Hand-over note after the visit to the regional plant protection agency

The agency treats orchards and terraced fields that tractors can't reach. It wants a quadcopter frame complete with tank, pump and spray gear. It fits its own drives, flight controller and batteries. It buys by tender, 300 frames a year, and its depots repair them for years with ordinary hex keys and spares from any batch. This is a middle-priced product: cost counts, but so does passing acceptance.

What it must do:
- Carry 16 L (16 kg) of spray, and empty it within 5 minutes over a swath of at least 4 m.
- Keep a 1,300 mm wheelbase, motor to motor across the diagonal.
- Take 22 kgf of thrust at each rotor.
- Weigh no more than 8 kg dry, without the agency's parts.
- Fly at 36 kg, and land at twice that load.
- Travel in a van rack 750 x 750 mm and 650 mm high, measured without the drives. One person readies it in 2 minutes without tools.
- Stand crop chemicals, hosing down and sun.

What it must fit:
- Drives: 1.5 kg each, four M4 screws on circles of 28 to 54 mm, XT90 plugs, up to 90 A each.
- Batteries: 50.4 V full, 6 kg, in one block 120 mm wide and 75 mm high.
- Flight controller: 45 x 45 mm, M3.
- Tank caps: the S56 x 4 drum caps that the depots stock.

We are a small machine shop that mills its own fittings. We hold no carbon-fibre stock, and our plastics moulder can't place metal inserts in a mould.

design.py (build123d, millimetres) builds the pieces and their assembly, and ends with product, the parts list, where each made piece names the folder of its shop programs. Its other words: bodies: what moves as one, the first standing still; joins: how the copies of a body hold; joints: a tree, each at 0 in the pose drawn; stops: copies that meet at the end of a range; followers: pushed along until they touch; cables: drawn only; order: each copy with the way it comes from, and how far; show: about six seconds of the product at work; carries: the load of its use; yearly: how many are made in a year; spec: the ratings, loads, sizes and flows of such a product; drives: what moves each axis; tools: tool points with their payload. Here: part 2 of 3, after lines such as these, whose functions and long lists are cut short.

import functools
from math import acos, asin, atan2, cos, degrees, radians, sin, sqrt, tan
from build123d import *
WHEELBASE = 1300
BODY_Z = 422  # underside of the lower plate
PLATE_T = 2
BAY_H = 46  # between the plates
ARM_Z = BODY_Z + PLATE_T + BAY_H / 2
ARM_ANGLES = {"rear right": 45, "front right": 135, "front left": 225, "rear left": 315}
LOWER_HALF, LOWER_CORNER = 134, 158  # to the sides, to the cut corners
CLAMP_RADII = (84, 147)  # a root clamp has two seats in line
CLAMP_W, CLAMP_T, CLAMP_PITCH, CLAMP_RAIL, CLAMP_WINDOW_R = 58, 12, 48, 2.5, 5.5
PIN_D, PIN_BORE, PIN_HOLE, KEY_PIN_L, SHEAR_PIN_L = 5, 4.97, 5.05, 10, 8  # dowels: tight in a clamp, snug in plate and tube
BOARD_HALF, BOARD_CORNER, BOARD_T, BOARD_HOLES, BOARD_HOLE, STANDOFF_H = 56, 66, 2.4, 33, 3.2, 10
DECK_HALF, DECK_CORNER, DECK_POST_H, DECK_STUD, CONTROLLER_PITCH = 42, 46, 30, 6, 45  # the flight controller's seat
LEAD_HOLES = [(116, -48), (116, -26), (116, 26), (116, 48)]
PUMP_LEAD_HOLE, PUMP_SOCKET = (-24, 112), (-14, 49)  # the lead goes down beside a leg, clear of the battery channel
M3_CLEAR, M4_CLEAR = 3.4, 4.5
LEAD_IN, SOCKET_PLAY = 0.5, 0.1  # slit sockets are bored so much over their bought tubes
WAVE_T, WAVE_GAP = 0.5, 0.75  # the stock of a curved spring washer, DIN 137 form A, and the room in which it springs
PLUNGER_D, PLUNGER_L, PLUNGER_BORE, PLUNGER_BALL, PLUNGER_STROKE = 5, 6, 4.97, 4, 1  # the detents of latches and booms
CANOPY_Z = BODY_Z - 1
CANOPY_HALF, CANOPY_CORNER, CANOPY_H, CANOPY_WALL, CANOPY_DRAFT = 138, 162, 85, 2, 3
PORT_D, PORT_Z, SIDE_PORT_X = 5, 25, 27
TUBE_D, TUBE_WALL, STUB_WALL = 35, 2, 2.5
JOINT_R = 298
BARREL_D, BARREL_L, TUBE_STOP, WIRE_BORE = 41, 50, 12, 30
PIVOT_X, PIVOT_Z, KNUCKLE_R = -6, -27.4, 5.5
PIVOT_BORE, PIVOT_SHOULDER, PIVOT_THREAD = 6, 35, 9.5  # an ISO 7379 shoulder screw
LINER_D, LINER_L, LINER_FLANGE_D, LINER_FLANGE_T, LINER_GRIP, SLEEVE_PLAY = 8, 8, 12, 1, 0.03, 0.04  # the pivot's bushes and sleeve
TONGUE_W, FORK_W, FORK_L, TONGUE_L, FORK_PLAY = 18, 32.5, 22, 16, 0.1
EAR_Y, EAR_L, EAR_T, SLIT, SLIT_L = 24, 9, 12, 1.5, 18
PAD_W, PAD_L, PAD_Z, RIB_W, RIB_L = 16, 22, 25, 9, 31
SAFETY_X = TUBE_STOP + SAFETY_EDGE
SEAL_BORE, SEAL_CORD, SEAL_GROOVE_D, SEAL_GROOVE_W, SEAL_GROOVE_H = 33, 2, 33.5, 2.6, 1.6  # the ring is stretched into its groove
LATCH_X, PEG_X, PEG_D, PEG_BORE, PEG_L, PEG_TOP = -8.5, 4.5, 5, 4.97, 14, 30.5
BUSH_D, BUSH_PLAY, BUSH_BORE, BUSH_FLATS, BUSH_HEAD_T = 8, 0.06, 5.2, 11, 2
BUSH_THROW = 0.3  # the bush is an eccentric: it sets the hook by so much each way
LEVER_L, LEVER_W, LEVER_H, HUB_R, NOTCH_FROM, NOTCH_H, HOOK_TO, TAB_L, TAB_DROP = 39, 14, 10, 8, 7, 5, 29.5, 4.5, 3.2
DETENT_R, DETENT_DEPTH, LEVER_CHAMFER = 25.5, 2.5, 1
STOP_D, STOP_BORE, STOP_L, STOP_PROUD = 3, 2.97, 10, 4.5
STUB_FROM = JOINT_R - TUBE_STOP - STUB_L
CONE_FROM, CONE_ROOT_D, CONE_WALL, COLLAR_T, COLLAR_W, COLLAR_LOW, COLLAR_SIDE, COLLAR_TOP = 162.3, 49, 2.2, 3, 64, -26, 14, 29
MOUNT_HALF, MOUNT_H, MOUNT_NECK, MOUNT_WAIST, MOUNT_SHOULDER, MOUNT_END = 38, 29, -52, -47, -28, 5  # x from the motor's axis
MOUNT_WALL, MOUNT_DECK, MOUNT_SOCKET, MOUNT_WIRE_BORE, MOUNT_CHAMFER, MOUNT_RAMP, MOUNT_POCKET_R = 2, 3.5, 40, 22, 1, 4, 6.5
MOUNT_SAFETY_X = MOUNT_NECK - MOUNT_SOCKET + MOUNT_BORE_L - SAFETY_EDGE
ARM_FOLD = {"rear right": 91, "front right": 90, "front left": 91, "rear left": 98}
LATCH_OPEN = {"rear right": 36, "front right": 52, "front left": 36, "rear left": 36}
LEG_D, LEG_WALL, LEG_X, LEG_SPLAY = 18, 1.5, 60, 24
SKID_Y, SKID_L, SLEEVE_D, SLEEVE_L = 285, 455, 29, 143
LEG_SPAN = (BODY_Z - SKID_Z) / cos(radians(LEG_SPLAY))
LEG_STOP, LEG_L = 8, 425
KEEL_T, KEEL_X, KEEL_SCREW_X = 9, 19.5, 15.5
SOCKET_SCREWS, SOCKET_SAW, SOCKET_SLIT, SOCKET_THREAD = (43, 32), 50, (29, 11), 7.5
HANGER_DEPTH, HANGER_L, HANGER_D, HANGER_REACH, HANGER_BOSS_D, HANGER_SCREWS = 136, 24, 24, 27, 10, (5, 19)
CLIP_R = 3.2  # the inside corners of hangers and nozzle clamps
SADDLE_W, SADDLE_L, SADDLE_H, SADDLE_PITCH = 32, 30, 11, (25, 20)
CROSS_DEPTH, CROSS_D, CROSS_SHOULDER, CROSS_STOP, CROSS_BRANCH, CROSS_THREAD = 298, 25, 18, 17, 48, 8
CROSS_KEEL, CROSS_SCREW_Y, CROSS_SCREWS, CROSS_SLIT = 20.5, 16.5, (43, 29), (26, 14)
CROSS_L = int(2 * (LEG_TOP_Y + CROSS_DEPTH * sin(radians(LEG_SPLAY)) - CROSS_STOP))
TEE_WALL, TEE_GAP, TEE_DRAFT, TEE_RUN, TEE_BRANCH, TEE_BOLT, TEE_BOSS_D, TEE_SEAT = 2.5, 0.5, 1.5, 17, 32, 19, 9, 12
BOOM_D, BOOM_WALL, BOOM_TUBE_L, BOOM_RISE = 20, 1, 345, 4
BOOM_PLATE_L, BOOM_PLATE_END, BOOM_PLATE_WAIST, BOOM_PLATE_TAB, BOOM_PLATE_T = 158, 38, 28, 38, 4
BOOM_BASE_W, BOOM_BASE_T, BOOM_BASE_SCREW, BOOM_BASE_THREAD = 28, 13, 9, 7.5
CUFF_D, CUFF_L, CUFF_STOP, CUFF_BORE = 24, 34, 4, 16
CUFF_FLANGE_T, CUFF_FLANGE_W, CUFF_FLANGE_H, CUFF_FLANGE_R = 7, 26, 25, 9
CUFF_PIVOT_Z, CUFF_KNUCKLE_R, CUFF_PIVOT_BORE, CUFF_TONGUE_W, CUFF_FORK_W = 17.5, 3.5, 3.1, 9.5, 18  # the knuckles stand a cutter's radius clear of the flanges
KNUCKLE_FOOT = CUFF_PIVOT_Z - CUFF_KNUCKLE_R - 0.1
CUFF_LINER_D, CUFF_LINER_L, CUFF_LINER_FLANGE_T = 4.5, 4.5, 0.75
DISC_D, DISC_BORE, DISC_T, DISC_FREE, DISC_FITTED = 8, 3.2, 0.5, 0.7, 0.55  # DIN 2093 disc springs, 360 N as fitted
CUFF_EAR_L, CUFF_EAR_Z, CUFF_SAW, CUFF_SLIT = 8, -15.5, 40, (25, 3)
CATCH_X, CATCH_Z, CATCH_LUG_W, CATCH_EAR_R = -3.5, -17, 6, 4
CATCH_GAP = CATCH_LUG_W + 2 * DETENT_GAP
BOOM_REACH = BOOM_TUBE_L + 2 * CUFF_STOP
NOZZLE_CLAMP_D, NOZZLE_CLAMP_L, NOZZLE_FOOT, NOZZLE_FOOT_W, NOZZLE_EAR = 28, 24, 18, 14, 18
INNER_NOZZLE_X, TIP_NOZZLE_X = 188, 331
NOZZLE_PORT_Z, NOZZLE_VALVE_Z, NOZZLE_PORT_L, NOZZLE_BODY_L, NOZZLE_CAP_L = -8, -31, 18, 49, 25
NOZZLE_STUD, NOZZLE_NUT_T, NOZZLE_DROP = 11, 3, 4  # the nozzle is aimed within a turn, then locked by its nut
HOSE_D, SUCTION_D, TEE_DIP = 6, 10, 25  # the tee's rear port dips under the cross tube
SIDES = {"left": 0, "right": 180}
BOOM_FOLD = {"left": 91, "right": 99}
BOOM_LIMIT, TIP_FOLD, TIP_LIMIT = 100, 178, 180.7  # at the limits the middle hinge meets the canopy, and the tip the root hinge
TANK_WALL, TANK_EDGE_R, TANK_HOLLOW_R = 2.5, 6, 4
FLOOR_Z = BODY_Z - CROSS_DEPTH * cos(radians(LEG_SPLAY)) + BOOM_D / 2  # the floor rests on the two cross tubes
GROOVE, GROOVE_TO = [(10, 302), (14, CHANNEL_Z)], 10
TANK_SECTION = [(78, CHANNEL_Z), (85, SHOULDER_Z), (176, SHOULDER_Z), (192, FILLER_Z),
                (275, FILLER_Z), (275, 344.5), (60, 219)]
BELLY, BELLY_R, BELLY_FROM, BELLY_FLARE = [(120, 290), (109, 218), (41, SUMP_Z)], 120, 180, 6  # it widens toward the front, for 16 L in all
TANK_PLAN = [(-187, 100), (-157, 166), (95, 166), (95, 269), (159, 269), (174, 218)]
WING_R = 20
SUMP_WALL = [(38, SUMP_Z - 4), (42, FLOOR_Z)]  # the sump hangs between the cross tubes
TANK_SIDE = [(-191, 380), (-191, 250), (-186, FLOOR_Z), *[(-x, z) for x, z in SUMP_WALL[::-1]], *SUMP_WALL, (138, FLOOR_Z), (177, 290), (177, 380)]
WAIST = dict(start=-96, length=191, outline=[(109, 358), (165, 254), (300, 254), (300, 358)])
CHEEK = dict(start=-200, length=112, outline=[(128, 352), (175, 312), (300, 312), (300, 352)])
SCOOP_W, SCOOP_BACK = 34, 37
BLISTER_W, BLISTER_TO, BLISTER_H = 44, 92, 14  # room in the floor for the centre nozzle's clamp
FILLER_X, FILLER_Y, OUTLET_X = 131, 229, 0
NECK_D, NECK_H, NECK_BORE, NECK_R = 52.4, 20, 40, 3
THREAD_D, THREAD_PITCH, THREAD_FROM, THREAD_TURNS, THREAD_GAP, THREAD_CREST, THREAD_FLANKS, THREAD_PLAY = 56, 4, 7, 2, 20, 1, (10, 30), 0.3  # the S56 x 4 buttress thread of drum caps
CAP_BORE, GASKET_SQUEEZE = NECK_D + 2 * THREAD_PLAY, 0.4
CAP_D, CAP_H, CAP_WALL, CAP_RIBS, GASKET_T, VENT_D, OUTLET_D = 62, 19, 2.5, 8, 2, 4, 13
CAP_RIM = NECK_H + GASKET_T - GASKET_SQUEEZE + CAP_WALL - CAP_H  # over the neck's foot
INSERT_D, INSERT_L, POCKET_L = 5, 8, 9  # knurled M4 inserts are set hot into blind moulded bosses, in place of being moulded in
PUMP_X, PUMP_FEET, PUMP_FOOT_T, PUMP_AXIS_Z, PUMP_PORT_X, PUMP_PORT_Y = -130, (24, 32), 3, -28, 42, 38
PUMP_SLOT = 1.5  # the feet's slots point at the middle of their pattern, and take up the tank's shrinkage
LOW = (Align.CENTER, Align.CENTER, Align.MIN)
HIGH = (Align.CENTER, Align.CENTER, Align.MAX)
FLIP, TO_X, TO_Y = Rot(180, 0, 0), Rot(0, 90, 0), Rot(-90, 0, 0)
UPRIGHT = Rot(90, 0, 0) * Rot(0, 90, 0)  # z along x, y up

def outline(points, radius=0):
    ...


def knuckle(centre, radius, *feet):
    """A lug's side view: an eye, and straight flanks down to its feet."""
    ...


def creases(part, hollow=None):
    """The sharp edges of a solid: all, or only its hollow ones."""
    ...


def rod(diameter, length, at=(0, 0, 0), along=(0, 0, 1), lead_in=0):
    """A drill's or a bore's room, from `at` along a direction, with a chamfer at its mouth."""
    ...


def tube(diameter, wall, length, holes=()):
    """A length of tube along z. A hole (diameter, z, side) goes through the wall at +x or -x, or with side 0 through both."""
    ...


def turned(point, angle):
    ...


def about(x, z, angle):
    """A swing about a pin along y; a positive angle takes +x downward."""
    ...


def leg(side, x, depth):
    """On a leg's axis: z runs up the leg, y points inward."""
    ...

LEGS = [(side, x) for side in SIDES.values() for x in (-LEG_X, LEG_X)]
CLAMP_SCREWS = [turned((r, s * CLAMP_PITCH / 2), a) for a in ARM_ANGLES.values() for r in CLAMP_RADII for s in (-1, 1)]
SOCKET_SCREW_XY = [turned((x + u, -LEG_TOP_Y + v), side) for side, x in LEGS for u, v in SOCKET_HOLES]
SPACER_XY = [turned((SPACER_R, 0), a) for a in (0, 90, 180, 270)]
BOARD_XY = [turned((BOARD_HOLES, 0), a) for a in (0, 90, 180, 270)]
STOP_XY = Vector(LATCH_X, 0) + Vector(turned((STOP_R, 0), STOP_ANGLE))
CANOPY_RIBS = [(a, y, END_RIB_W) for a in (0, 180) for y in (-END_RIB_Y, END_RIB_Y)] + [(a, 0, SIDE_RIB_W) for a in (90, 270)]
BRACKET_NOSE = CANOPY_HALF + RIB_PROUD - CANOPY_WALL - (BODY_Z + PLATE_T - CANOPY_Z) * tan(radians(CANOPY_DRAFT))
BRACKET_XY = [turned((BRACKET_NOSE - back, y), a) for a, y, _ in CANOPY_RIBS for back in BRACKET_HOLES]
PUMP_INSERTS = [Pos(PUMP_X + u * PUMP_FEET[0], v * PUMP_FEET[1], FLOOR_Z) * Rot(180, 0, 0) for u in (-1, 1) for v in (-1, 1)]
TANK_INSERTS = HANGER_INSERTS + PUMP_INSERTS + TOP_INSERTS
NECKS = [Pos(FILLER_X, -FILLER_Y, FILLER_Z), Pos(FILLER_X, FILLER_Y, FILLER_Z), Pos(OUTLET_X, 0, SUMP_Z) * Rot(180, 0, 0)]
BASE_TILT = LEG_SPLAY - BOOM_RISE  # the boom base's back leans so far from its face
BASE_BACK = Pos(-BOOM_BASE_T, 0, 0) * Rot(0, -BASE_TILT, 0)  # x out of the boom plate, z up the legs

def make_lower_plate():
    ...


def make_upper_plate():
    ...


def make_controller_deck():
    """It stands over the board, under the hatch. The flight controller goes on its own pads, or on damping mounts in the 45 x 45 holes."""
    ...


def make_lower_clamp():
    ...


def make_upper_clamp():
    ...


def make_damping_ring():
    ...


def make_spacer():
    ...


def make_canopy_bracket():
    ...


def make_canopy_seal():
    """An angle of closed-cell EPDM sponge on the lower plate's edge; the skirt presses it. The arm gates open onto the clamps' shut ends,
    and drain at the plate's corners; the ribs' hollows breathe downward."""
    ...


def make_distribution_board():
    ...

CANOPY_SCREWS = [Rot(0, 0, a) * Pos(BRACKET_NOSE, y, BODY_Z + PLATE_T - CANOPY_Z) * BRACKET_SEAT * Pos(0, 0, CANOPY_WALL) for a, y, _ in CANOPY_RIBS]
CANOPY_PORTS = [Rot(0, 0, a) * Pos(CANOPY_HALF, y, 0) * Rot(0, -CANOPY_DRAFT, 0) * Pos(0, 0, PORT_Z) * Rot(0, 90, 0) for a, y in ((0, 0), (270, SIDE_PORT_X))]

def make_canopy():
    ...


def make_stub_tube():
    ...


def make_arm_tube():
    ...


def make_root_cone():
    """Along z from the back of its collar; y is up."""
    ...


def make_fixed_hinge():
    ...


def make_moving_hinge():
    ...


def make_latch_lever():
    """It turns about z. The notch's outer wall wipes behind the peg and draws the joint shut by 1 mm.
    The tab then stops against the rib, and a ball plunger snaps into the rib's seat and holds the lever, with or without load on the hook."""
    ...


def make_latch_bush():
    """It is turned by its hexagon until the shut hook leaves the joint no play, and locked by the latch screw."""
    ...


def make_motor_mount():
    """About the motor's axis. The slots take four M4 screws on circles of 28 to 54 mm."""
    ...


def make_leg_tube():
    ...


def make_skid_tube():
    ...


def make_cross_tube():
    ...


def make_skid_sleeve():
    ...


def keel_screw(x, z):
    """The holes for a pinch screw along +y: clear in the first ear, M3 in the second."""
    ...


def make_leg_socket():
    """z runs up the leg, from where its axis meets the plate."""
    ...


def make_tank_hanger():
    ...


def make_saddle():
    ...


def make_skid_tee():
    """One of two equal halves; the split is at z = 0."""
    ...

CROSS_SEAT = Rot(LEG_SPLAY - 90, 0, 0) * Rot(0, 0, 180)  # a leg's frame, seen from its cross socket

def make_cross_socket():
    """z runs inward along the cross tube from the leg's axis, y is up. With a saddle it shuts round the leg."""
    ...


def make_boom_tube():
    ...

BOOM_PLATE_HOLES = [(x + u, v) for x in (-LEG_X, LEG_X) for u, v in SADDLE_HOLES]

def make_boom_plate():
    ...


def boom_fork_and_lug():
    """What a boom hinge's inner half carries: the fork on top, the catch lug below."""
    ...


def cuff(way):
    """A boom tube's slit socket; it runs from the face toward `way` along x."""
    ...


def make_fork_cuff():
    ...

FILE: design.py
def make_tongue_cuff():
    top = CUFF_FLANGE_H / 2
    with BuildPart() as part:
        add(cuff(1))
        extrude(Plane.XZ * knuckle((0, CUFF_PIVOT_Z), CUFF_KNUCKLE_R, (0, KNUCKLE_FOOT), (0, top - 1), (CUFF_FLANGE_T, top - 1), (CUFF_FLANGE_T, top + 1)), CUFF_TONGUE_W / 2, both=True)
        with BuildPart():  # two ears, each with a ball plunger, shut over the other half's lug
            with BuildSketch(Plane.XZ):
                with Locations((CATCH_X, CATCH_Z)):
                    Circle(CATCH_EAR_R)
                add(outline([(CATCH_X, CATCH_Z - CATCH_EAR_R), (CUFF_FLANGE_T, -top - 2), (CUFF_FLANGE_T, 2 - top), (0, 2 - top), (0, CATCH_Z + CATCH_EAR_R), (CATCH_X, CATCH_Z + CATCH_EAR_R)]))
            extrude(amount=CATCH_GAP / 2 + PLUNGER_L, both=True)
            Box(20, CATCH_GAP, 60, align=(Align.MAX, Align.CENTER, Align.CENTER), mode=Mode.SUBTRACT)
            add(rod(PLUNGER_BORE, 40, (CATCH_X, -20, CATCH_Z), (0, 1, 0)), mode=Mode.SUBTRACT)
        add(rod(CUFF_LINER_D - LINER_GRIP, 40, (0, -20, CUFF_PIVOT_Z), (0, 1, 0)), mode=Mode.SUBTRACT)
    return part.part


def make_boom_base():
    top = CUFF_FLANGE_H / 2
    with BuildPart() as base:
        lean = top * tan(radians(BASE_TILT))
        extrude(Plane.XZ * outline([(0, -top), (0, top), (-BOOM_BASE_T - lean, top), (-BOOM_BASE_T + lean, -top)]), BOOM_BASE_W / 2, both=True)
        add(boom_fork_and_lug())
        with Locations(BASE_BACK * Rot(0, -90, 0)):
            with Locations((0, -BOOM_BASE_SCREW), (0, BOOM_BASE_SCREW)):
                Hole(2, BOOM_BASE_THREAD)
                Hole(1.65, BOOM_BASE_THREAD + 2)
    return base.part


def make_nozzle_clamp():
    """Along z; the nozzle's M6 stud goes into its foot from -y."""
    with BuildPart() as clamp:
        with BuildSketch() as section:
            Circle(NOZZLE_CLAMP_D / 2)
            Rectangle(NOZZLE_FOOT_W, NOZZLE_FOOT, align=(Align.CENTER, Align.MAX))
            Rectangle(NOZZLE_EAR + 4, KEEL_T, align=(Align.MAX, Align.CENTER))
            fillet(section.vertices().filter_by(lambda v: -NOZZLE_CLAMP_D / 2 < min(v.X, v.Y) < -BOOM_D / 2), CLIP_R)
        extrude(amount=NOZZLE_CLAMP_L / 2, both=True)
        add(rod(BOOM_D + SOCKET_PLAY, NOZZLE_CLAMP_L, (0, 0, -NOZZLE_CLAMP_L / 2), lead_in=LEAD_IN), mode=Mode.SUBTRACT)
        Box(2 * NOZZLE_EAR, SLIT, NOZZLE_CLAMP_L, align=(Align.MAX, Align.CENTER, Align.CENTER), mode=Mode.SUBTRACT)
        add(keel_screw(-NOZZLE_EAR, 0), mode=Mode.SUBTRACT)
        add(rod(6, NOZZLE_FOOT, along=(0, -1, 0)), mode=Mode.SUBTRACT)
    return clamp.part


# ---------------------------------------------------------------- Tank
@functools.cache
def tank_body():
    """The tank's outside, without its necks and inserts."""
    with BuildPart() as body:
        extrude(Plane.YZ * outline(TANK_SECTION + [(-y, z) for y, z in TANK_SECTION[::-1]]), 250, both=True)
        with BuildPart():
            for side, mode in ((1, Mode.ADD), (-1, Mode.INTERSECT)):
                with BuildSketch(Plane.YZ.offset(BELLY_FROM)) as flank:
                    add(outline([(side * y, z) for y, z in BELLY + [(-200, BELLY[-1][1]), (-200, BELLY[0][1])]]))
                    fillet(flank.vertices().group_by(Axis.Y)[1], BELLY_R)
                extrude(amount=400, dir=(*turned((-1, 0), -side * BELLY_FLARE), 0), mode=mode)
        with BuildSketch() as plan:
            add(outline(TANK_PLAN + [(x, -y) for x, y in TANK_PLAN[::-1]]))
            fillet([v for v in plan.vertices() if abs(v.Y) > FILLER_Y], WING_R)
        extrude(amount=BODY_Z, mode=Mode.INTERSECT)
        extrude(Plane.XZ * outline(TANK_SIDE), 300, both=True, mode=Mode.INTERSECT)
        extrude(Plane.YZ.offset(GROOVE_TO) * outline(GROOVE + [(-y, z) for y, z in GROOVE[::-1]]), 250, mode=Mode.SUBTRACT)
        for cut in (WAIST, CHEEK):
            for side in (-1, 1):
                extrude(Plane.YZ.offset(cut["start"]) * outline([(side * y, z) for y, z in cut["outline"]]), cut["length"], mode=Mode.SUBTRACT)
        with Locations(*[leg(side, x, HANGER_DEPTH) * Pos(0, SCOOP_BACK, 0) for side, x in LEGS]):
            Box(SCOOP_W, 50, 100, align=(Align.CENTER, Align.MAX, Align.MIN), mode=Mode.SUBTRACT)
        (x0, z0), (x1, z1) = SUMP_WALL
        wall = [(x0 + (x1 - x0) * (z - z0) / (z1 - z0), z) for z in (FLOOR_Z - BLISTER_H, FLOOR_Z + BLISTER_H)]
        extrude(Plane.XZ * outline(wall + [(BLISTER_TO - 2, wall[1][1]), (BLISTER_TO + 2, wall[0][1])]), BLISTER_W / 2, both=True, mode=Mode.SUBTRACT)
        fillet(creases(body.part, hollow=True), TANK_HOLLOW_R)
        fillet(creases(body.part), TANK_EDGE_R)
    return body.part


def buttress(start, span, play=0):
    """A neck's ridge, `span` degrees long from `start`, with its steep flank below; with play, the groove in a cap, which hangs on that flank."""
    root, crest = NECK_D / 2 - 0.3, THREAD_D / 2 + play
    under, over = [[(THREAD_D / 2 - r) * tan(radians(flank)) for r in (root, crest)] for flank in THREAD_FLANKS]
    low, high = -play / 10, THREAD_CREST + play
    with BuildPart() as ridge:
        with BuildLine():
            Helix(THREAD_PITCH, THREAD_PITCH * span / 360, crest)
        with BuildSketch(Plane.XZ):
            add(outline([(root, low - under[0]), (crest, low - under[1]), (crest, high + over[1]), (root, high + over[0])]))
        sweep(is_frenet=True)
    return Pos(0, 0, THREAD_FROM + THREAD_PITCH * start / 360) * Rot(0, 0, start) * ridge.part


def neck(inset=0):
    """A neck as the mould leaves it, shut; with an inset, the room inside it."""
    with BuildPart() as part:
        radius = NECK_D / 2 - inset
        with BuildSketch(Plane.XZ) as section:
            add(outline([(0, -TANK_WALL - 1), (radius + 2, -TANK_WALL - 1), (radius, 1 - TANK_WALL), (radius, NECK_H - inset), (0, NECK_H - inset)]))
            fillet(section.vertices().group_by(Axis.Y)[-1].sort_by(Axis.X)[-1], NECK_R - inset / 2)
        revolve(axis=Axis.Z)
    return part.part


def insert_boss():
    """The wall that melts on round a pin of the mould, and shuts the insert's pocket off from the liquid."""
    with BuildPart() as part:
        radius, tip = INSERT_D / 2 + TANK_WALL, -POCKET_L - TANK_WALL
        with BuildSketch(Plane.XZ) as section:
            add(outline([(0, -1), (radius + 1.2, -1), (radius + 1.2, 0.5 - TANK_WALL), (radius, -TANK_WALL - 0.7), (radius, tip), (0, tip)]))
            fillet(section.vertices().group_by(Axis.Y)[0].sort_by(Axis.X)[-1], 3.4)
        revolve(axis=Axis.Z)
    return part.part


@functools.cache
def tank_form():
    """The tank's outside, as the mould and its pins have it."""
    with BuildPart() as form:
        add(tank_body())
        with Locations(*NECKS):
            add(neck())
            add([buttress(180 * half + THREAD_GAP / 2, 180 - THREAD_GAP) for half in range(2 * THREAD_TURNS)])  # they stop short of the neck mould's seams
        with Locations(*TANK_INSERTS):
            Cylinder(INSERT_D / 2, POCKET_L, align=HIGH, mode=Mode.SUBTRACT)
    return form.part


def make_tank():
    """One unbroken wall. Each neck's lid is bored out, which leaves a flat lip for the gasket."""
    with BuildPart() as room:
        add(tank_body())
        offset(amount=-TANK_WALL)
        with Locations(*NECKS):
            add(neck(TANK_WALL))
        with Locations(*TANK_INSERTS):
            add(insert_boss(), mode=Mode.SUBTRACT)
    with BuildPart() as tank:
        add(tank_form())
        add(room.part, mode=Mode.SUBTRACT)
        with Locations(*[place * Pos(0, 0, NECK_H) for place in NECKS]):
            Cylinder(NECK_BORE / 2, 4 * TANK_WALL, mode=Mode.SUBTRACT)
    return tank.part


def make_cap_gasket():
    return tube(CAP_BORE + 0.3, (CAP_BORE + 0.3 - NECK_BORE) / 2, GASKET_T)  # it grips in the cap


# ---------------------------------------------------------------- Bought parts
def screw(diameter, length, button=False):
    """ISO 4762 or ISO 7380; the head bears on z = 0."""
    head = {3: (5.5, 5.7), 4: (7, 7.6), 5: (8.5, 9.5)}[diameter][button]
    height = 0.55 * diameter if button else diameter
    with BuildPart() as part:
        Cylinder(diameter / 2, length, align=HIGH)
        crown = [(head / 2, 0.15 * height), (head * 0.38, 0.7 * height), (head * 0.22, height)] if button else [(head / 2, 0.9 * height), (head * 0.45, height)]
        revolve(Plane.XZ * outline([(0, 0), (head / 2, 0), *crown, (0, height)]), Axis.Z)
        with BuildSketch(Plane.XY.offset(height)):
            RegularPolygon(diameter * (0.33 if button else 0.42), 6, major_radius=False)
        extrude(amount=-0.55 * height, mode=Mode.SUBTRACT)
    return part.part


def shoulder_screw():
    """ISO 7379, 6 x 35 with an M5 end; the head bears on z = 0."""
    with BuildPart() as part:
        Cylinder(5, 4.5, align=LOW)
        Cylinder(5.96 / 2, PIVOT_SHOULDER, align=HIGH)
        Cylinder(2.5, PIVOT_SHOULDER + PIVOT_THREAD, align=HIGH)
        with BuildSketch(Plane.XY.offset(4.5)):
            RegularPolygon(1.5, 6, major_radius=False)
        extrude(amount=-2.5, mode=Mode.SUBTRACT)
    return part.part


def locknut(diameter):
    """ISO 7040."""
    flats, body, height = {3: (5.5, 2.4, 4), 5: (8, 4.7, 6.2)}[diameter]
    with BuildPart() as part:
        with BuildSketch():
            RegularPolygon(flats / 2, 6, major_radius=False)
        extrude(amount=body)
        Cylinder(flats * 0.46, height, align=LOW)
        Hole(diameter / 2)
    return part.part


def washer(bore, outside, thickness):
    return tube(outside, (outside - bore) / 2, thickness)


def thin_nut():
    """ISO 4035 M6."""
    with BuildPart() as part:
        with BuildSketch():
            RegularPolygon(5, 6, major_radius=False)
        extrude(amount=NOZZLE_NUT_T)
        Hole(3)
    return part.part


def flanged_bush(bore, outside, length, flange_d, flange_t):
    """Its flange lies on z = 0; its chamfered shank points to -z."""
    with BuildPart() as part:
        Cylinder(outside / 2, length - flange_t, align=HIGH)
        Cylinder(flange_d / 2, flange_t, align=LOW)
        chamfer([part.faces().sort_by(Axis.Z)[end].edge() for end in (0, -1)], 0.3)
        Hole(bore / 2)
    return part.part


def disc_spring():
    """As fitted: its inner edge bears on z = 0. Free, it stands DISC_FREE high."""
    with BuildPart() as part:
        revolve(Plane.XZ * outline([(DISC_BORE / 2, 0), (DISC_D / 2, DISC_FITTED - DISC_T), (DISC_D / 2, DISC_FITTED), (DISC_BORE / 2, DISC_T)]), Axis.Z)
    return part.part


def o_ring():
    with BuildPart() as part:
        Torus((SEAL_BORE + SEAL_CORD) / 2, SEAL_CORD / 2)
    return part.part


def standoff(height, stud=0):
    """Tapped through, or tapped at the top with a stud below."""
    with BuildPart() as part:
        with BuildSketch():
            RegularPolygon(2.75, 6, major_radius=False)
        extrude(amount=height)
        add(rod(3, STANDOFF_H, (0, 0, height), (0, 0, -1)), mode=Mode.SUBTRACT)
        if stud:
            Cylinder(1.5, stud, align=HIGH)
    return part.part


def gland():
    """M12 x 1.5; its flange bears on z = 0, and the dome nut draws its insert shut on the lead."""
    with BuildPart() as part:
        with BuildSketch():
            RegularPolygon(7.5, 6, major_radius=False)
        extrude(amount=3.5)
        revolve(Plane.XZ * outline([(0, -8), (6, -8), (6, 5.5), (8.35, 5.5), (8.35, 16), (7.6, 19), (6, 22), (0, 22)]), Axis.Z)
        Hole(3.25)
    return part.part


def gland_nut():
    with BuildPart() as part:
        with BuildSketch():
            RegularPolygon(8.5, 6, major_radius=False)
        extrude(amount=5)
        Hole(6)
    return part.part


def port_plug():
    with BuildPart() as part:
        waist, back = PORT_D / 2 + 0.1, -CANOPY_WALL
        revolve(Plane.XZ * outline([(0, 1), (waist, 1), (waist + 0.9, 0.4), (waist + 0.9, 0), (waist, 0), (waist, back), (waist + 0.5, back), (waist - 0.6, back - 1.5), (0, back - 1.5)]), Axis.Z)
    return part.part


def stub_grommet():
    """It shuts the stub tube's inner end against spray; the buyer pierces its membrane for each motor lead."""
    with BuildPart() as part:
        grip = TUBE_D / 2 - STUB_WALL + 0.3
        revolve(Plane.XZ * outline([(0, -1.5), (TUBE_D / 2, -1.5), (TUBE_D / 2, 0), (grip, 0), (grip, 5), (grip - 0.8, 6), (grip - 2.3, 6), (grip - 2.3, -0.5), (0, -0.5)]), Axis.Z)
    return part.part


def vent_valve():
    """A duckbill in the filler cap: it lets air in, and no liquid out. Its flange lies on z = 0, and its lips are drawn shut."""
    with BuildPart() as part:
        waist, back = VENT_D / 2 + 0.1, -CAP_WALL
        revolve(Plane.XZ * outline([(1, 1.5), (waist, 1.5), (waist + 0.7, 0), (waist, 0), (waist, back), (waist + 0.5, back), (0.6, back - 6), (0, back - 6), (0, back - 5), (1, back)]), Axis.Z)
    return part.part


def tank_insert():
    with BuildPart() as part:
        Cylinder(INSERT_D / 2, INSERT_L, align=HIGH)
        Hole(2)
    return part.part


def plunger_body():
    with BuildPart() as part:
        Cylinder(PLUNGER_D / 2, PLUNGER_L, align=HIGH)
        add(rod(PLUNGER_BALL + 0.1, PLUNGER_BALL, along=(0, 0, -1)), mode=Mode.SUBTRACT)
    return part.part


def plunger_ball():
    with BuildPart() as part:
        Sphere(PLUNGER_BALL / 2)
    return part.part


def nozzle_body(through=True):
    """From the seat of its stainless M6 stud downward: push-fit hose ports along x, the anti-drip valve toward -x."""
    with BuildPart() as part:
        Cylinder(3, NOZZLE_STUD, align=LOW)
        Cylinder(7.5, NOZZLE_BODY_L, align=HIGH)
        with Locations((0, 0, 4 - NOZZLE_BODY_L)):
            Cylinder(11.5, 4, align=HIGH)
        for way in (-1, 1) if through else (-1,):
            add(rod(11, NOZZLE_PORT_L - 5, (0, 0, NOZZLE_PORT_Z), (way, 0, 0)))
            add(rod(12.5, 3, (way * (NOZZLE_PORT_L - 6), 0, NOZZLE_PORT_Z), (way, 0, 0)))
            add(rod(9, NOZZLE_PORT_L, (0, 0, NOZZLE_PORT_Z), (way, 0, 0)))
            add(rod(HOSE_D + 0.2, 10, (way * NOZZLE_PORT_L, 0, NOZZLE_PORT_Z), (-way, 0, 0)), mode=Mode.SUBTRACT)
        with Locations(Pos(0, 0, NOZZLE_VALVE_Z) * Rot(0, -90, 0)):
            Cylinder(6.5, 16, align=LOW)
            with Locations((0, 0, 13)):
                Cylinder(12, 15, align=LOW)
                Cylinder(6, 19, align=LOW)
                with PolarLocations(12, 8):
                    Cylinder(1.5, 15, align=LOW)
        for way in (-1, 1) if through else (-1,):
            add(rod(4, NOZZLE_PORT_L, (0, 0, NOZZLE_PORT_Z), (way, 0, 0)), mode=Mode.SUBTRACT)
        add(rod(4.5, NOZZLE_BODY_L, (0, 0, NOZZLE_PORT_Z + 3), (0, 0, -1)), mode=Mode.SUBTRACT)
    return part.part


def nozzle_cap():
    with BuildPart() as part:
        revolve(Plane.XZ * outline([(2.25, 0), (13, 0), (13, -11), (10, -13), (10, -18), (5.5, -19), (5, -NOZZLE_CAP_L), (0.6, -NOZZLE_CAP_L), (2.25, -20)]), Axis.Z)
        for side in (-1, 1):
            extrude(Plane.YZ * outline([(side * 9, -2), (side * 17, -5), (side * 17, -16), (side * 9, -17)]), 1.5, both=True)
    return part.part


def cap(hole):
    """A screw cap for the tank's necks, standing on its rim."""
    with BuildPart() as part:
        Cone(CAP_D / 2, CAP_D / 2 - 0.6, CAP_H, align=LOW)
        fillet(part.edges().sort_by(Axis.Z)[-1], 2.5)
        with PolarLocations(CAP_D / 2 - 0.9, CAP_RIBS, 22.5):
            Cone(2, 1.4, CAP_H - 3, align=LOW)
        Cylinder(CAP_BORE / 2, CAP_H - CAP_WALL, align=LOW, mode=Mode.SUBTRACT)
        for turn in range(-2, THREAD_TURNS):  # the groove runs from below the rim to a little past the ridge's end
            add(Pos(0, 0, -CAP_RIM) * buttress(360 * turn + 45, 360, THREAD_PLAY), mode=Mode.SUBTRACT)
        Hole(hole / 2)
    return part.part


def outlet_elbow():
    """From the outside of the outlet cap."""
    with BuildPart() as part:
        Cylinder(OUTLET_D / 2, CAP_WALL, align=HIGH)
        with Locations((0, 0, -CAP_WALL)):
            Cylinder(13, 20, align=HIGH)
        with Locations((0, 0, -CAP_WALL - 2)):
            Cylinder(11, 16, align=HIGH, mode=Mode.SUBTRACT)
            Box(30, 12, 16, align=HIGH, mode=Mode.SUBTRACT)
            Box(12, 30, 16, align=HIGH, mode=Mode.SUBTRACT)
        with BuildSketch():
            RegularPolygon(9.5, 6, major_radius=False)
        extrude(amount=4)
        Cylinder(7.5, 20, align=LOW)
        add(rod(16, 22, (0, 0, 13), (1, 0, 0)))
        add(rod(SUCTION_D + 0.2, 14, (22, 0, 13), (-1, 0, 0)), mode=Mode.SUBTRACT)
        add(rod(7.5, 22, (0, 0, 13), (1, 0, 0)), mode=Mode.SUBTRACT)
        add(rod(8, 30, (0, 0, 17.5), (0, 0, -1)), mode=Mode.SUBTRACT)
    return part.part


def pump_case():
    """It hangs from its feet at z = 0; the head with its ports is toward +x."""
    with BuildPart() as part:
        with BuildSketch():
            RectangleRounded(2 * PUMP_FEET[0] + 14, 2 * PUMP_FEET[1] + 12, 6)
            for x, y in [(u * PUMP_FEET[0], v * PUMP_FEET[1]) for u in (-1, 1) for v in (-1, 1)]:
                with Locations((x, y)):
                    SlotCenterToCenter(PUMP_SLOT, M4_CLEAR, rotation=degrees(atan2(y, x)), mode=Mode.SUBTRACT)
        extrude(amount=-PUMP_FOOT_T)
        with Locations((0, 0, -PUMP_FOOT_T)):
            Box(40, 24, 6, align=HIGH)
        add(rod(46, 52, (-28, 0, PUMP_AXIS_Z), (1, 0, 0)))
        with BuildSketch(Plane.YZ.offset(20)):
            with Locations((0, PUMP_AXIS_Z)):
                RectangleRounded(48, 48, 8)
        extrude(amount=34)
        add(rod(17, 2 * PUMP_PORT_Y, (PUMP_PORT_X, -PUMP_PORT_Y, PUMP_AXIS_Z), (0, 1, 0)))
        for side, play in ((-1, 0), (1, 0.2)):
            add(rod(SUCTION_D + play, 14, (PUMP_PORT_X, side * PUMP_PORT_Y, PUMP_AXIS_Z), (0, -side, 0)), mode=Mode.SUBTRACT)
        add(rod(6.05, 30, (-28, 0, PUMP_AXIS_Z), (1, 0, 0)), mode=Mode.SUBTRACT)
    return part.part


def pump_rotor():
    with BuildPart() as part:
        Cylinder(22, 40, align=LOW)
        chamfer(part.edges().sort_by(Axis.Z)[-1], 3)
        Cylinder(3, 30, align=HIGH)
        with Locations((0, 0, 40)):
            with PolarLocations(12, 6):
                Hole(3, 2)
    return part.part


def hose_tee():
    """A 10 mm stem along -z; two 6 mm push-fit ports along x."""
    with BuildPart() as part:
        Cylinder(SUCTION_D / 2, 14, align=HIGH)
        Cylinder(6, 10, align=LOW)
        add(rod(12.5, 36, (-18, 0, 10), (1, 0, 0)))
        for way in (-1, 1):
            add(rod(HOSE_D + 0.2, 10, (way * 18, 0, 10), (-way, 0, 0)), mode=Mode.SUBTRACT)
        add(rod(4.5, 36, (-18, 0, 10), (1, 0, 0)), mode=Mode.SUBTRACT)
        add(rod(6, 30, (0, 0, 10), (0, 0, -1)), mode=Mode.SUBTRACT)
    return part.part


# ---------------------------------------------------------------- Where each copy stands
BAY_Z = BODY_Z + PLATE_T
AXES = [Rot(0, 0, a) * Pos(0, 0, ARM_Z) for a in ARM_ANGLES.values()]
ROOTS = [axis * Pos(JOINT_R, 0, 0) for axis in AXES]
ARMS = [root * about(PIVOT_X, PIVOT_Z, fold) for root, fold in zip(ROOTS, ARM_FOLD.values())]
MOUNTS = [arm * Pos(WHEELBASE / 2 - JOINT_R, 0, 0) for arm in ARMS]

POSTS = [root * Pos(LATCH_X, 0, PAD_Z) for root in ROOTS]
ARM_PINS = [root * Pos(PIVOT_X, 0, PIVOT_Z) * TO_Y for root in ROOTS]
LEVERS = [post * Pos(0, 0, WAVE_GAP) * Rot(0, 0, -swing) for post, swing in zip(POSTS, LATCH_OPEN.values())]
CLAMPS = [axis * Pos(CLAMP_RADII[0] - CLAMP_T / 2, 0, 0) * UPRIGHT for axis in AXES]
STUBS = [axis * Pos(STUB_FROM, 0, 0) * TO_X for axis in AXES]
CONES = [axis * Pos(CONE_FROM, 0, 0) * UPRIGHT for axis in AXES]
KEY_PINS, SHEAR_PINS = [[axis * Pos(r, 0, 0) * half for half in (FLIP, Pos()) for axis in AXES] for r in CLAMP_RADII]  # the lower four, then the upper
SAFETY_SCREWS = [root * Pos(-SAFETY_X, 0, 0) for root in ROOTS] + [place * Pos(x, 0, 0) * FLIP for places, x in ((ARMS, SAFETY_X), (MOUNTS, MOUNT_SAFETY_X)) for place in places]
SKID_TEES = [leg(side, x, LEG_SPAN) * Rot(90, 0, 0) for side, x in LEGS]  # z outward, y up the leg
CROSS_SOCKETS = [leg(side, x, CROSS_DEPTH) * CROSS_SEAT.inverse() for side, x in LEGS]
CROSS_Z = CROSS_SOCKETS[0].position.Z
BOOM_PLATES = [leg(side, 0, CROSS_DEPTH) * Pos(0, -SADDLE_H, 0) * Rot(90, 0, 0) for side in SIDES.values()]
BOOM_BASES = [leg(side, 0, CROSS_DEPTH) * Pos(0, -SADDLE_H - BOOM_PLATE_T, 0) * Rot(0, 0, -90) * BASE_BACK.inverse() for side in SIDES.values()]
BOOMS = [base * about(0, CUFF_PIVOT_Z, -fold) for base, fold in zip(BOOM_BASES, BOOM_FOLD.values())]
ELBOWS = [boom * Pos(BOOM_REACH, 0, 0) for boom in BOOMS]
TIPS = [elbow * about(0, CUFF_PIVOT_Z, -TIP_FOLD) for elbow in ELBOWS]
BOOM_PINS = [inner * Pos(0, 0, CUFF_PIVOT_Z) * TO_Y * FLIP for inner in BOOM_BASES + ELBOWS]
CATCHES = [outer * Pos(CATCH_X, 0, CATCH_Z) * TO_Y * side * Pos(0, 0, -CATCH_GAP / 2) for outer in BOOMS + TIPS for side in (Pos(), FLIP)]
PLUNGERS = CATCHES + [lever * Pos(DETENT_R, 0, 0) * FLIP for lever in LEVERS]
NOZZLE_SEATS = [boom * Pos(INNER_NOZZLE_X, 0, 0) for boom in BOOMS] + [Pos(LEG_X, 0, CROSS_Z) * Rot(0, 0, 90)] + [tip * Pos(TIP_NOZZLE_X, 0, 0) for tip in TIPS]
NOZZLES = [seat * Pos(0, 0, -NOZZLE_FOOT - NOZZLE_DROP) for seat in NOZZLE_SEATS]
CAPS = [place * Pos(0, 0, CAP_RIM) for place in NECKS]
PUMP = Pos(PUMP_X, 0, FLOOR_Z)
PINCH_AT = [place * Pos(x, 0, 0) for places, x in ((ROOTS, EAR_L / 2 - BARREL_L), (ARMS, BARREL_L - EAR_L / 2), (MOUNTS, MOUNT_NECK - MOUNT_SOCKET + EAR_L / 2)) for place in places]
KEEL_HEAD = Pos(0, -KEEL_T / 2, 0) * Rot(90, 0, 0)
CUFF_SCREW_X = CUFF_L - CUFF_EAR_L / 2
BOARD_TOP = BAY_Z + STANDOFF_H + BOARD_T
# In each pivot two flanged bushes are pressed into the tongue. A spring under the bolt's head pushes a sleeve through one ear,
# and so presses the tongue against the other; all loose parts go on from outside, along the bolt.
SLEEVE_FROM, CUFF_SLEEVE_FROM = TONGUE_W / 2 + LINER_FLANGE_T, CUFF_TONGUE_W / 2 + CUFF_LINER_FLANGE_T
SLEEVE_TO, CUFF_SLEEVE_TO = SLEEVE_FROM + LINER_L, CUFF_SLEEVE_FROM + CUFF_LINER_L

AT = {
    "Lower plate": [Pos(0, 0, BODY_Z)],
    "Upper plate": [Pos(0, 0, BAY_Z + BAY_H)],
    "Lower clamp": [place * Rot(0, 0, 180) for place in CLAMPS],
    "Upper clamp": CLAMPS,
    "Key pin": [place * Pos(0, 0, TUBE_D / 2 - STUB_WALL) for place in KEY_PINS],
    "Shear pin": [place * Pos(0, 0, BAY_H / 2 + PLATE_T + 1 - SHEAR_PIN_L) for place in SHEAR_PINS],
    "Damping ring": CONES,
    "Lower clamp screw": [Pos(x, y, BODY_Z) * FLIP for x, y in CLAMP_SCREWS],
    "Upper clamp screw": [Pos(x, y, BAY_Z + BAY_H + PLATE_T) for x, y in CLAMP_SCREWS],
    "Spacer": [Pos(x, y, BAY_Z) for x, y in SPACER_XY],
    "Plate screw": [Pos(x, y, BODY_Z) * FLIP for x, y in SPACER_XY + BRACKET_XY] + [Pos(x, y, BAY_Z + BAY_H + PLATE_T) for x, y in SPACER_XY],
    "Standoff": [Pos(x, y, BAY_Z) for x, y in BOARD_XY],
    "Board screw": [Pos(x, y, BODY_Z) * FLIP for x, y in BOARD_XY] + [Pos(x, y, BOARD_TOP + DECK_POST_H + PLATE_T) for x, y in BOARD_XY],
    "Deck post": [Pos(x, y, BOARD_TOP) for x, y in BOARD_XY],
    "Controller deck": [Pos(0, 0, BOARD_TOP + DECK_POST_H)],
    "Distribution board": [Pos(0, 0, BAY_Z + STANDOFF_H)],
    "Gland": [Pos(x, y, BAY_Z) for x, y in LEAD_HOLES + [PUMP_LEAD_HOLE]],
    "Gland nut": [Pos(x, y, BODY_Z) * FLIP for x, y in LEAD_HOLES + [PUMP_LEAD_HOLE]],
    "Canopy bracket": [Rot(0, 0, a) * Pos(BRACKET_NOSE, y, BAY_Z) for a, y, _ in CANOPY_RIBS],
    "Canopy seal": [Rot(0, 0, a) * Pos(LOWER_HALF, 0, BODY_Z) * Rot(90, 0, 0) for a in (0, 90, 180, 270)],
    "Canopy": [Pos(0, 0, CANOPY_Z)],
    "Canopy screw": [Pos(0, 0, CANOPY_Z) * place for place in CANOPY_SCREWS],
    "Port plug": [Pos(0, 0, CANOPY_Z) * place for place in CANOPY_PORTS],
    "Stub tube": STUBS,
    "Stub grommet": STUBS,
    "Root cone": CONES,
    "Fixed hinge": ROOTS,
    "Joint seal": [root * Pos(SEAL_CORD / 2 - SEAL_GROOVE_H, 0, 0) * TO_X for root in ROOTS],
    "Latch wave washer": [post * Pos(0, 0, WAVE_GAP - WAVE_T) for post in POSTS],
    "Latch lever": LEVERS,
    "Stop pin": [root * Pos(STOP_XY) * Pos(0, 0, PAD_Z + STOP_PROUD - STOP_L) for root in ROOTS],
    "Latch bush": POSTS,
    "Latch screw": [post * Pos(0, BUSH_THROW, WAVE_GAP + LEVER_H + BUSH_HEAD_T) for post in POSTS],
    "Hinge bolt": [pin * Pos(0, 0, SLEEVE_TO + WAVE_GAP) for pin in ARM_PINS],
    "Hinge washer": [pin * FLIP * Pos(0, 0, FORK_W / 2) for pin in ARM_PINS],
    "Hinge nut": [pin * FLIP * Pos(0, 0, FORK_W / 2 + 1) for pin in ARM_PINS],
    "Hinge bush": [pin * side * Pos(0, 0, TONGUE_W / 2) for pin in ARM_PINS for side in (Pos(), FLIP)],
    "Hinge sleeve": [pin * Pos(0, 0, SLEEVE_FROM) for pin in ARM_PINS],
    "Hinge wave washer": [pin * Pos(0, 0, SLEEVE_TO) for pin in ARM_PINS],
    "Moving hinge": ARMS,
    "Catch peg": [arm * Pos(PEG_X, 0, PEG_TOP - PEG_L) for arm in ARMS],
    "Arm tube": [arm * Pos(TUBE_STOP, 0, 0) * TO_X for arm in ARMS],
    "Motor mount": MOUNTS,
    "Arm pinch screw": [place * Pos(0, side * EAR_Y, EAR_T / 2) for place in PINCH_AT for side in (-1, 1)],
    "Safety screw": [place * Pos(0, 0, BARREL_D / 2) for place in SAFETY_SCREWS],
    "Leg socket": [leg(side, x, 0) for side, x in LEGS],
    "Socket screw": [Pos(x, y, BAY_Z) for x, y in SOCKET_SCREW_XY],
    "Leg tube": [leg(side, x, LEG_STOP + LEG_L) * Rot(0, 0, 90) for side, x in LEGS],
    "Tank hanger": [leg(side, x, HANGER_DEPTH) for side, x in LEGS],
    "Hanger screw": [leg(side, x, HANGER_DEPTH - HANGER_L) * Pos(0, HANGER_REACH, 0) for side, x in LEGS],
    "Leg pinch screw": [leg(side, x, depth) * Pos(-KEEL_SCREW_X, 0, 0) * KEEL_HEAD for side, x in LEGS for depth in (*SOCKET_SCREWS, *[HANGER_DEPTH - z for z in HANGER_SCREWS])],
    "Skid tube": [leg(side, -SKID_L / 2, LEG_SPAN) * UPRIGHT for side in SIDES.values()],
    "Skid sleeve": [leg(side, x, LEG_SPAN) * TO_X for side in SIDES.values() for x in (-SKID_L / 2, SKID_L / 2 - SLEEVE_L)],
    "Skid tee": [tee * Rot(0, turn, 0) for tee in SKID_TEES for turn in (0, 180)],
    "Skid bolt": [tee * Pos(0, y, TEE_SEAT) for tee in SKID_TEES for y in (0, TEE_BOLT)],
    "Skid nut": [tee * Pos(0, y, -TEE_SEAT) * FLIP for tee in SKID_TEES for y in (0, TEE_BOLT)],
    "Cross tube": [Pos(x, -CROSS_L / 2, CROSS_Z) * TO_Y for x in (-LEG_X, LEG_X)],
    "Cross socket": CROSS_SOCKETS,
    "Cross screw": [socket * Rot(0, 0, 90) * Pos(CROSS_SCREW_Y, 0, z) * KEEL_HEAD for socket in CROSS_SOCKETS for z in CROSS_SCREWS],
    "Saddle": [leg(side, x, CROSS_DEPTH) * Rot(0, 0, 180) for side, x in LEGS],
    "Boom plate": BOOM_PLATES,
    "Saddle screw": [plate * Pos(x, y, BOOM_PLATE_T) for plate in BOOM_PLATES for x, y in BOOM_PLATE_HOLES],
    "Boom base": BOOM_BASES,
    "Base screw": [plate * Pos(x, 0, 0) * FLIP for plate in BOOM_PLATES for x in (-BOOM_BASE_SCREW, BOOM_BASE_SCREW)],
    "Tongue cuff": BOOMS + TIPS,
    "Fork cuff": ELBOWS,
    "Boom tube": [place * Pos(CUFF_STOP, 0, 0) * TO_X for place in BOOMS + TIPS],
    "Cuff screw": [place * Pos(x, 0, CUFF_EAR_Z) * KEEL_HEAD for places, x in ((BOOMS + TIPS, CUFF_SCREW_X), (ELBOWS, -CUFF_SCREW_X)) for place in places],
    "Boom bolt": [pin * Pos(0, 0, CUFF_SLEEVE_TO + 2 * DISC_FITTED) for pin in BOOM_PINS],
    "Boom nut": [pin * FLIP * Pos(0, 0, CUFF_FORK_W / 2) for pin in BOOM_PINS],
    "Boom bush": [pin * side * Pos(0, 0, CUFF_TONGUE_W / 2) for pin in BOOM_PINS for side in (Pos(), FLIP)],
    "Boom sleeve": [pin * Pos(0, 0, CUFF_SLEEVE_FROM) for pin in BOOM_PINS],
    "Boom disc spring": [pin * Pos(0, 0, CUFF_SLEEVE_TO + DISC_FITTED) * side * Pos(0, 0, -DISC_FITTED) for pin in BOOM_PINS for side in (Pos(), FLIP)],
    "Plunger": PLUNGERS,
    "Plunger ball": [place * Pos(0, 0, PLUNGER_STROKE - PLUNGER_BALL / 2) for place in PLUNGERS],
    "Nozzle clamp": [seat * UPRIGHT for seat in NOZZLE_SEATS],
    "Nozzle screw": [seat * UPRIGHT * Pos(-NOZZLE_EAR, 0, 0) * KEEL_HEAD for seat in NOZZLE_SEATS],
    "Nozzle nut": [seat * Pos(0, 0, -NOZZLE_FOOT) * FLIP for seat in NOZZLE_SEATS],
    "Through nozzle": NOZZLES[:3],
    "End nozzle": NOZZLES[3:],
    "Through nozzle cap": [place * Pos(0, 0, -NOZZLE_BODY_L) for place in NOZZLES[:3]],
    "End nozzle cap": [place * Pos(0, 0, -NOZZLE_BODY_L) for place in NOZZLES[3:]],
    "Tank": [Pos()],
    "Tank insert": TANK_INSERTS,
    "Filler cap": CAPS[:2],
    "Vent valve": [place * Pos(0, 0, CAP_H) for place in CAPS[:2]],
    "Outlet cap": CAPS[2:],
    "Cap gasket": [place * Pos(0, 0, NECK_H - GASKET_SQUEEZE) for place in NECKS],
    "Outlet elbow": [CAPS[2] * Pos(0, 0, CAP_H) * Rot(0, 0, -90)],
    "Pump": [PUMP],
    "Pump rotor": [PUMP * Pos(-28.5, 0, PUMP_AXIS_Z) * Rot(0, -90, 0)],
    "Pump screw": [place * Pos(0, 0, PUMP_FOOT_T) for place in PUMP_INSERTS],
    "Hose tee": [PUMP * Pos(PUMP_PORT_X, -PUMP_PORT_Y, PUMP_AXIS_Z) * Rot(90, 0, 0) * Rot(0, 0, -TEE_DIP)],
}


def copies(name, shape):
    return [place * shape for place in AT[name]]


if __name__ == "__main__":
    assembly = Compound(children=[
        *copies("Lower plate", make_lower_plate()),  # Lower plate
        *copies("Upper plate", make_upper_plate()),  # Upper plate
        *copies("Lower clamp", make_lower_clamp()),  # Lower clamp
        *copies("Upper clamp", make_upper_clamp()),  # Upper clamp
        *copies("Key pin", rod(PIN_D, KEY_PIN_L)),  # Key pin
        *copies("Shear pin", rod(PIN_D, SHEAR_PIN_L)),  # Shear pin
        *copies("Damping ring", make_damping_ring()),  # Damping ring
        *copies("Lower clamp screw", screw(4, 10, True)),  # Lower clamp screw
        *copies("Upper clamp screw", screw(4, 35, True)),  # Upper clamp screw
        *copies("Spacer", make_spacer()),  # Spacer
        *copies("Plate screw", screw(3, 8, True)),  # Plate screw
        *copies("Standoff", standoff(STANDOFF_H)),  # Standoff
        *copies("Board screw", screw(3, 6, True)),  # Board screw
        *copies("Distribution board", make_distribution_board()),  # Distribution board
        *copies("Deck post", standoff(DECK_POST_H, DECK_STUD)),  # Deck post
        *copies("Controller deck", make_controller_deck()),  # Controller deck
        *copies("Gland", gland()),  # Gland
        *copies("Gland nut", gland_nut()),  # Gland nut
        *copies("Canopy bracket", make_canopy_bracket()),  # Canopy bracket
        *copies("Canopy seal", make_canopy_seal()),  # Canopy seal
        *copies("Canopy", make_canopy()),  # Canopy
        *copies("Canopy screw", screw(3, 8, True)),  # Canopy screw
        *copies("Port plug", port_plug()),  # Port plug
        *copies("Stub tube", make_stub_tube()),  # Stub tube
        *copies("Stub grommet", stub_grommet()),  # Stub grommet
        *copies("Root cone", make_root_cone()),  # Root cone
        *copies("Fixed hinge", make_fixed_hinge()),  # Fixed hinge
        *copies("Joint seal", o_ring()),  # Joint seal
        *copies("Latch wave washer", washer(8.4, 16, WAVE_T)),  # Latch wave washer
        *copies("Latch lever", make_latch_lever()),  # Latch lever
        *copies("Latch bush", make_latch_bush()),  # Latch bush
        *copies("Latch screw", screw(5, 20, True)),  # Latch screw
        *copies("Stop pin", rod(STOP_D, STOP_L)),  # Stop pin
        *copies("Hinge bolt", shoulder_screw()),  # Hinge bolt
        *copies("Hinge nut", locknut(5)),  # Hinge nut
        *copies("Hinge washer", washer(5.3, 10, 1)),  # Hinge washer
        *copies("Hinge bush", flanged_bush(PIVOT_BORE, LINER_D, LINER_L, LINER_FLANGE_D, LINER_FLANGE_T)),  # Hinge bush
        *copies("Hinge sleeve", washer(PIVOT_BORE, LINER_D - SLEEVE_PLAY, LINER_L)),  # Hinge sleeve
        *copies("Hinge wave washer", washer(6.4, 12, WAVE_T)),  # Hinge wave washer
        *copies("Moving hinge", make_moving_hinge()),  # Moving hinge
        *copies("Catch peg", rod(PEG_D, PEG_L)),  # Catch peg
        *copies("Arm tube", make_arm_tube()),  # Arm tube
        *copies("Motor mount", make_motor_mount()),  # Motor mount
        *copies("Arm pinch screw", screw(3, 12)),  # Arm pinch screw
        *copies("Safety screw", screw(3, 5, True)),  # Safety screw
        *copies("Leg socket", make_leg_socket()),  # Leg socket
        *copies("Socket screw", screw(4, 8, True)),  # Socket screw
        *copies("Leg tube", make_leg_tube()),  # Leg tube
        *copies("Tank hanger", make_tank_hanger()),  # Tank hanger
        *copies("Hanger screw", screw(4, 30)),  # Hanger screw
        *copies("Leg pinch screw", screw(3, 10)),  # Leg pinch screw
        *copies("Skid tube", make_skid_tube()),  # Skid tube
        *copies("Skid sleeve", make_skid_sleeve()),  # Skid sleeve
        *copies("Skid tee", make_skid_tee()),  # Skid tee
        *copies("Skid bolt", screw(3, 30, True)),  # Skid bolt
        *copies("Skid nut", locknut(3)),  # Skid nut
        *copies("Cross tube", make_cross_tube()),  # Cross tube
        *copies("Cross socket", make_cross_socket()),  # Cross socket
        *copies("Cross screw", screw(3, 10, True)),  # Cross screw
        *copies("Saddle", make_saddle()),  # Saddle
        *copies("Boom plate", make_boom_plate()),  # Boom plate
        *copies("Saddle screw", screw(3, 20, True)),  # Saddle screw
        *copies("Boom base", make_boom_base()),  # Boom base
        *copies("Base screw", screw(4, 10, True)),  # Base screw
        *copies("Tongue cuff", make_tongue_cuff()),  # Tongue cuff
        *copies("Fork cuff", make_fork_cuff()),  # Fork cuff
        *copies("Boom tube", make_boom_tube()),  # Boom tube
        *copies("Cuff screw", screw(3, 10)),  # Cuff screw
        *copies("Boom bolt", screw(3, 25)),  # Boom bolt
        *copies("Boom nut", locknut(3)),  # Boom nut
        *copies("Boom bush", flanged_bush(CUFF_PIVOT_BORE, CUFF_LINER_D, CUFF_LINER_L, 2 * CUFF_KNUCKLE_R, CUFF_LINER_FLANGE_T)),  # Boom bush
        *copies("Boom sleeve", washer(CUFF_PIVOT_BORE, CUFF_LINER_D - SLEEVE_PLAY, CUFF_LINER_L)),  # Boom sleeve
        *copies("Boom disc spring", disc_spring()),  # Boom disc spring
        *copies("Plunger", plunger_body()),  # Plunger
        *copies("Plunger ball", plunger_ball()),  # Plunger ball
        *copies("Nozzle clamp", make_nozzle_clamp()),  # Nozzle clamp
        *copies("Nozzle screw", screw(3, 10)),  # Nozzle screw
        *copies("Nozzle nut", thin_nut()),  # Nozzle nut
        *copies("Through nozzle", nozzle_body()),  # Through nozzle
        *copies("End nozzle", nozzle_body(False)),  # End nozzle
        *copies("Through nozzle cap", nozzle_cap()),  # Through nozzle cap
        *copies("End nozzle cap", nozzle_cap()),  # End nozzle cap
        *copies("Tank", make_tank()),  # Tank
        *copies("Tank insert", tank_insert()),  # Tank insert
        *copies("Filler cap", cap(VENT_D)),  # Filler cap
        *copies("Vent valve", vent_valve()),  # Vent valve
        *copies("Outlet cap", cap(OUTLET_D)),  # Outlet cap
        *copies("Cap gasket", make_cap_gasket()),  # Cap gasket
        *copies("Outlet elbow", outlet_elbow()),  # Outlet elbow
        *copies("Pump", pump_case()),  # Pump
        *copies("Pump rotor", pump_rotor()),  # Pump rotor
        *copies("Pump screw", screw(4, 10, True)),  # Pump screw
        *copies("Hose tee", hose_tee()),  # Hose tee
    ])

# ---------------------------------------------------------------- The product
def xyz(place, x=0, y=0, z=0):
    return [round(v, 3) for v in (place * Pos(x, y, z)).position]


def way(place, x=0, y=0, z=1):
    return [round(v, 6) for v in (place * Pos(x, y, z)).position - place.position]


def named(name, which=None):
    """The names of a piece's copies: all, or those with these indices."""
    return [f"{name}-{k + 1}" for k in (range(len(AT[name])) if which is None else which)]


def one(name, k=0):
    return f"{name}-{k + 1}"


def put(name, travel, local=(0, 0, 1), which=None):
    """Steps that bring copies in along a direction of their own; those that come the same way share a step."""
    steps = {}
    for k in range(len(AT[name])) if which is None else which:
        steps.setdefault(tuple(v + 0.0 for v in way(AT[name][k], *local)), []).append(one(name, k))
    return [{"put": names, "from": list(direction), "travel": travel} for direction, names in steps.items()]


def group(name, steps, direction, travel, **more):
    return [{"group": name, "steps": steps}, {"put": ["@" + name], "from": direction, "travel": travel, **more}]


def made(material, finish, folder=None, **more):
    return {"material": material, "finish": finish, "folder": folder, **more}


def thread(male, d, pitch, z0, z1, place=Pos()):
    return {"male": male, "d": d, "pitch": pitch, "from": xyz(place, z=z0), "to": xyz(place, z=z1)}


ALLOY, HARD_ALLOY, BLACK, DOWN = "aluminium 6061-T6", "aluminium 7075-T6", "black anodised", (0, 0, -1)
CARBON, LAMINATE, WEAVE = "carbon fibre", "phenolic laminate", "#1b1d1e plastic"  # carbon tubes are bought with at least 50 GPa along them
# Screws are A2-70, and those without a locknut are set with medium threadlocker. Dark ones are blackened stainless; pivots are class 12.9 with a zinc-flake coat.
STEEL, DARK, PIVOT = {"finish": "stainless steel"}, {"finish": "blackened steel"}, {"finish": "zinc steel"}
NYLON = {"material": "PA6", "finish": "black plastic"}
THROUGH_NOZZLE = "anti-drip spray nozzle, two 6 mm push-fit ports, bayonet cap with ceramic fan tip 0.8 L/min"
END_NOZZLE = "anti-drip spray nozzle, one 6 mm push-fit port, bayonet cap with ceramic fan tip 0.8 L/min"
PUMP_UNIT = "brushless diaphragm pump motor unit 44 to 61 V 150 W with controller, 5 L/min 3.5 bar, IP67, slotted feet"
OUTLET_UNIT = "tank outlet: screw cap S56 x 4 with 50-mesh strainer and swivel push-fit elbow for 10 mm hose"
PLUNGER_UNIT = "press-fit ball plunger 5 x 6, ball 4, heavy spring 10 to 15 N"
MILKY = "#e9ece4 plastic"

pieces = {
    "Lower plate": made(CARBON, WEAVE),
    "Upper plate": made(CARBON, WEAVE),
    "Lower clamp": made(ALLOY, BLACK),
    "Upper clamp": made(ALLOY, BLACK),
    "Damping ring": made("rubber EPDM", "black rubber"),
    "Spacer": made(ALLOY, BLACK),
    "Distribution board": made("FR4", "black"),
    "Controller deck": made(LAMINATE, WEAVE),
    "Canopy bracket": made(ALLOY, BLACK),
    "Canopy seal": made("foam", "#262829 foam"),
    "Canopy": made("ASA", "#f2f5f5 plastic"),
    "Stub tube": made(CARBON, WEAVE),
    "Root cone": made("PA6-GF30", "black plastic"),
    "Fixed hinge": made(ALLOY, BLACK),
    "Latch lever": made(HARD_ALLOY, BLACK),
    "Latch bush": made("stainless steel 304", "blackened steel"),
    "Moving hinge": made(ALLOY, BLACK),
    "Arm tube": made(CARBON, WEAVE),
    "Motor mount": made(ALLOY, BLACK),
    "Leg socket": made(ALLOY, BLACK),
    "Leg tube": made(LAMINATE, WEAVE),
    "Tank hanger": made(ALLOY, BLACK),
    "Skid tube": made(LAMINATE, WEAVE),
    "Skid sleeve": made("foam", "#262829 foam"),
    "Skid tee": made("PA6-GF30", "black plastic"),
    "Cross tube": made(CARBON, WEAVE),
    "Cross socket": made(ALLOY, BLACK),
    "Saddle": made(ALLOY, BLACK),
    "Boom plate": made(LAMINATE, WEAVE),
    "Boom base": made(ALLOY, BLACK),
    "Tongue cuff": made(ALLOY, BLACK),
    "Fork cuff": made(ALLOY, BLACK),
    "Boom tube": made(LAMINATE, WEAVE),
    "Nozzle clamp": made(ALLOY, BLACK),
    "Tank": made("HDPE", MILKY),  # a UV-stabilised grade
    "Cap gasket": made("rubber EPDM", "black rubber"),
    "Lower clamp screw": {"bought": "ISO7380 M4x10", **STEEL},
    "Upper clamp screw": {"bought": "ISO7380 M4x35", **STEEL},
    "Plate screw": {"bought": "ISO7380 M3x8", **STEEL},
    "Board screw": {"bought": "ISO7380 M3x6", **STEEL},
    "Canopy screw": {"bought": "ISO7380 M3x8", **STEEL},
    "Latch screw": {"bought": "ISO7380 M5x20", **DARK},
    "Hinge bolt": {"bought": "shoulder screw ISO 7379 6 x 35, M5, class 12.9", "material": "alloy steel 42CrMo4", **PIVOT, "grams": 11.5,
                   "threads": [thread(True, 5, 0.8, -PIVOT_SHOULDER, -PIVOT_SHOULDER - PIVOT_THREAD)]},
    "Hinge washer": {"bought": "ISO7089 M5", **STEEL},
    "Hinge nut": {"bought": "ISO7040 M5", **STEEL},
    "Hinge bush": {"bought": "flanged plain bush 6 x 8 x 8, filled polyamide", "material": "PA6-GF30", "finish": "black plastic", "grams": 0.3},
    "Hinge sleeve": {"bought": "spacer sleeve 6 x 8 x 8", "material": "stainless steel 304", **STEEL, "grams": 1.4},
    "Hinge wave washer": {"bought": "DIN137 M6", **STEEL},
    "Latch wave washer": {"bought": "DIN137 M8", **STEEL},
    "Catch peg": {"bought": "ISO2338 5x14", **DARK},
    "Stop pin": {"bought": "ISO2338 3x10", **DARK},
    "Key pin": {"bought": "ISO2338 5x10", **STEEL},
    "Shear pin": {"bought": "ISO2338 5x8", **STEEL},
    "Safety screw": {"bought": "ISO7380 M3x5", **STEEL},
    "Joint seal": {"bought": "ORING 33x2", "finish": "#c0302a rubber"},
    "Arm pinch screw": {"bought": "ISO4762 M3x12", **STEEL},
    "Socket screw": {"bought": "ISO7380 M4x8", **STEEL},
    "Hanger screw": {"bought": "ISO4762 M4x30", **STEEL},
    "Leg pinch screw": {"bought": "ISO4762 M3x10", **STEEL},
    "Skid bolt": {"bought": "ISO7380 M3x30", **STEEL},
    "Skid nut": {"bought": "ISO10511 M3", **STEEL},
    "Cross screw": {"bought": "ISO7380 M3x10", **STEEL},
    "Saddle screw": {"bought": "ISO7380 M3x20", **DARK},
    "Base screw": {"bought": "ISO7380 M4x10", **STEEL},
    "Cuff screw": {"bought": "ISO4762 M3x10", **STEEL},
    "Boom bolt": {"bought": "ISO4762 M3x25", **PIVOT},
    "Boom nut": {"bought": "ISO10511 M3", **STEEL},
    "Boom bush": {"bought": "flanged plain bush 3.1 x 4.5 x 4.5, bronze", "material": "phosphor bronze", "finish": "bronze", "grams": 0.5},
    "Boom sleeve": {"bought": "spacer sleeve 3.1 x 4.5 x 4.5", "material": "stainless steel 304", **STEEL, "grams": 0.3},
    "Boom disc spring": {"bought": "disc spring DIN 2093 8 x 3.2 x 0.5, free height 0.7", "material": "stainless spring steel 301", **STEEL, "grams": 0.17},
    "Nozzle nut": {"bought": "ISO4035 M6", **STEEL},
    "Nozzle screw": {"bought": "ISO4762 M3x10", **STEEL},
    "Pump screw": {"bought": "ISO7380 M4x10", **STEEL},
    "Standoff": {"bought": "hexagon standoff M3 x 10, brass", "material": "brass C360", "finish": "brass", "grams": 1.7, "threads": [thread(False, 3, 0.5, 0, STANDOFF_H)]},
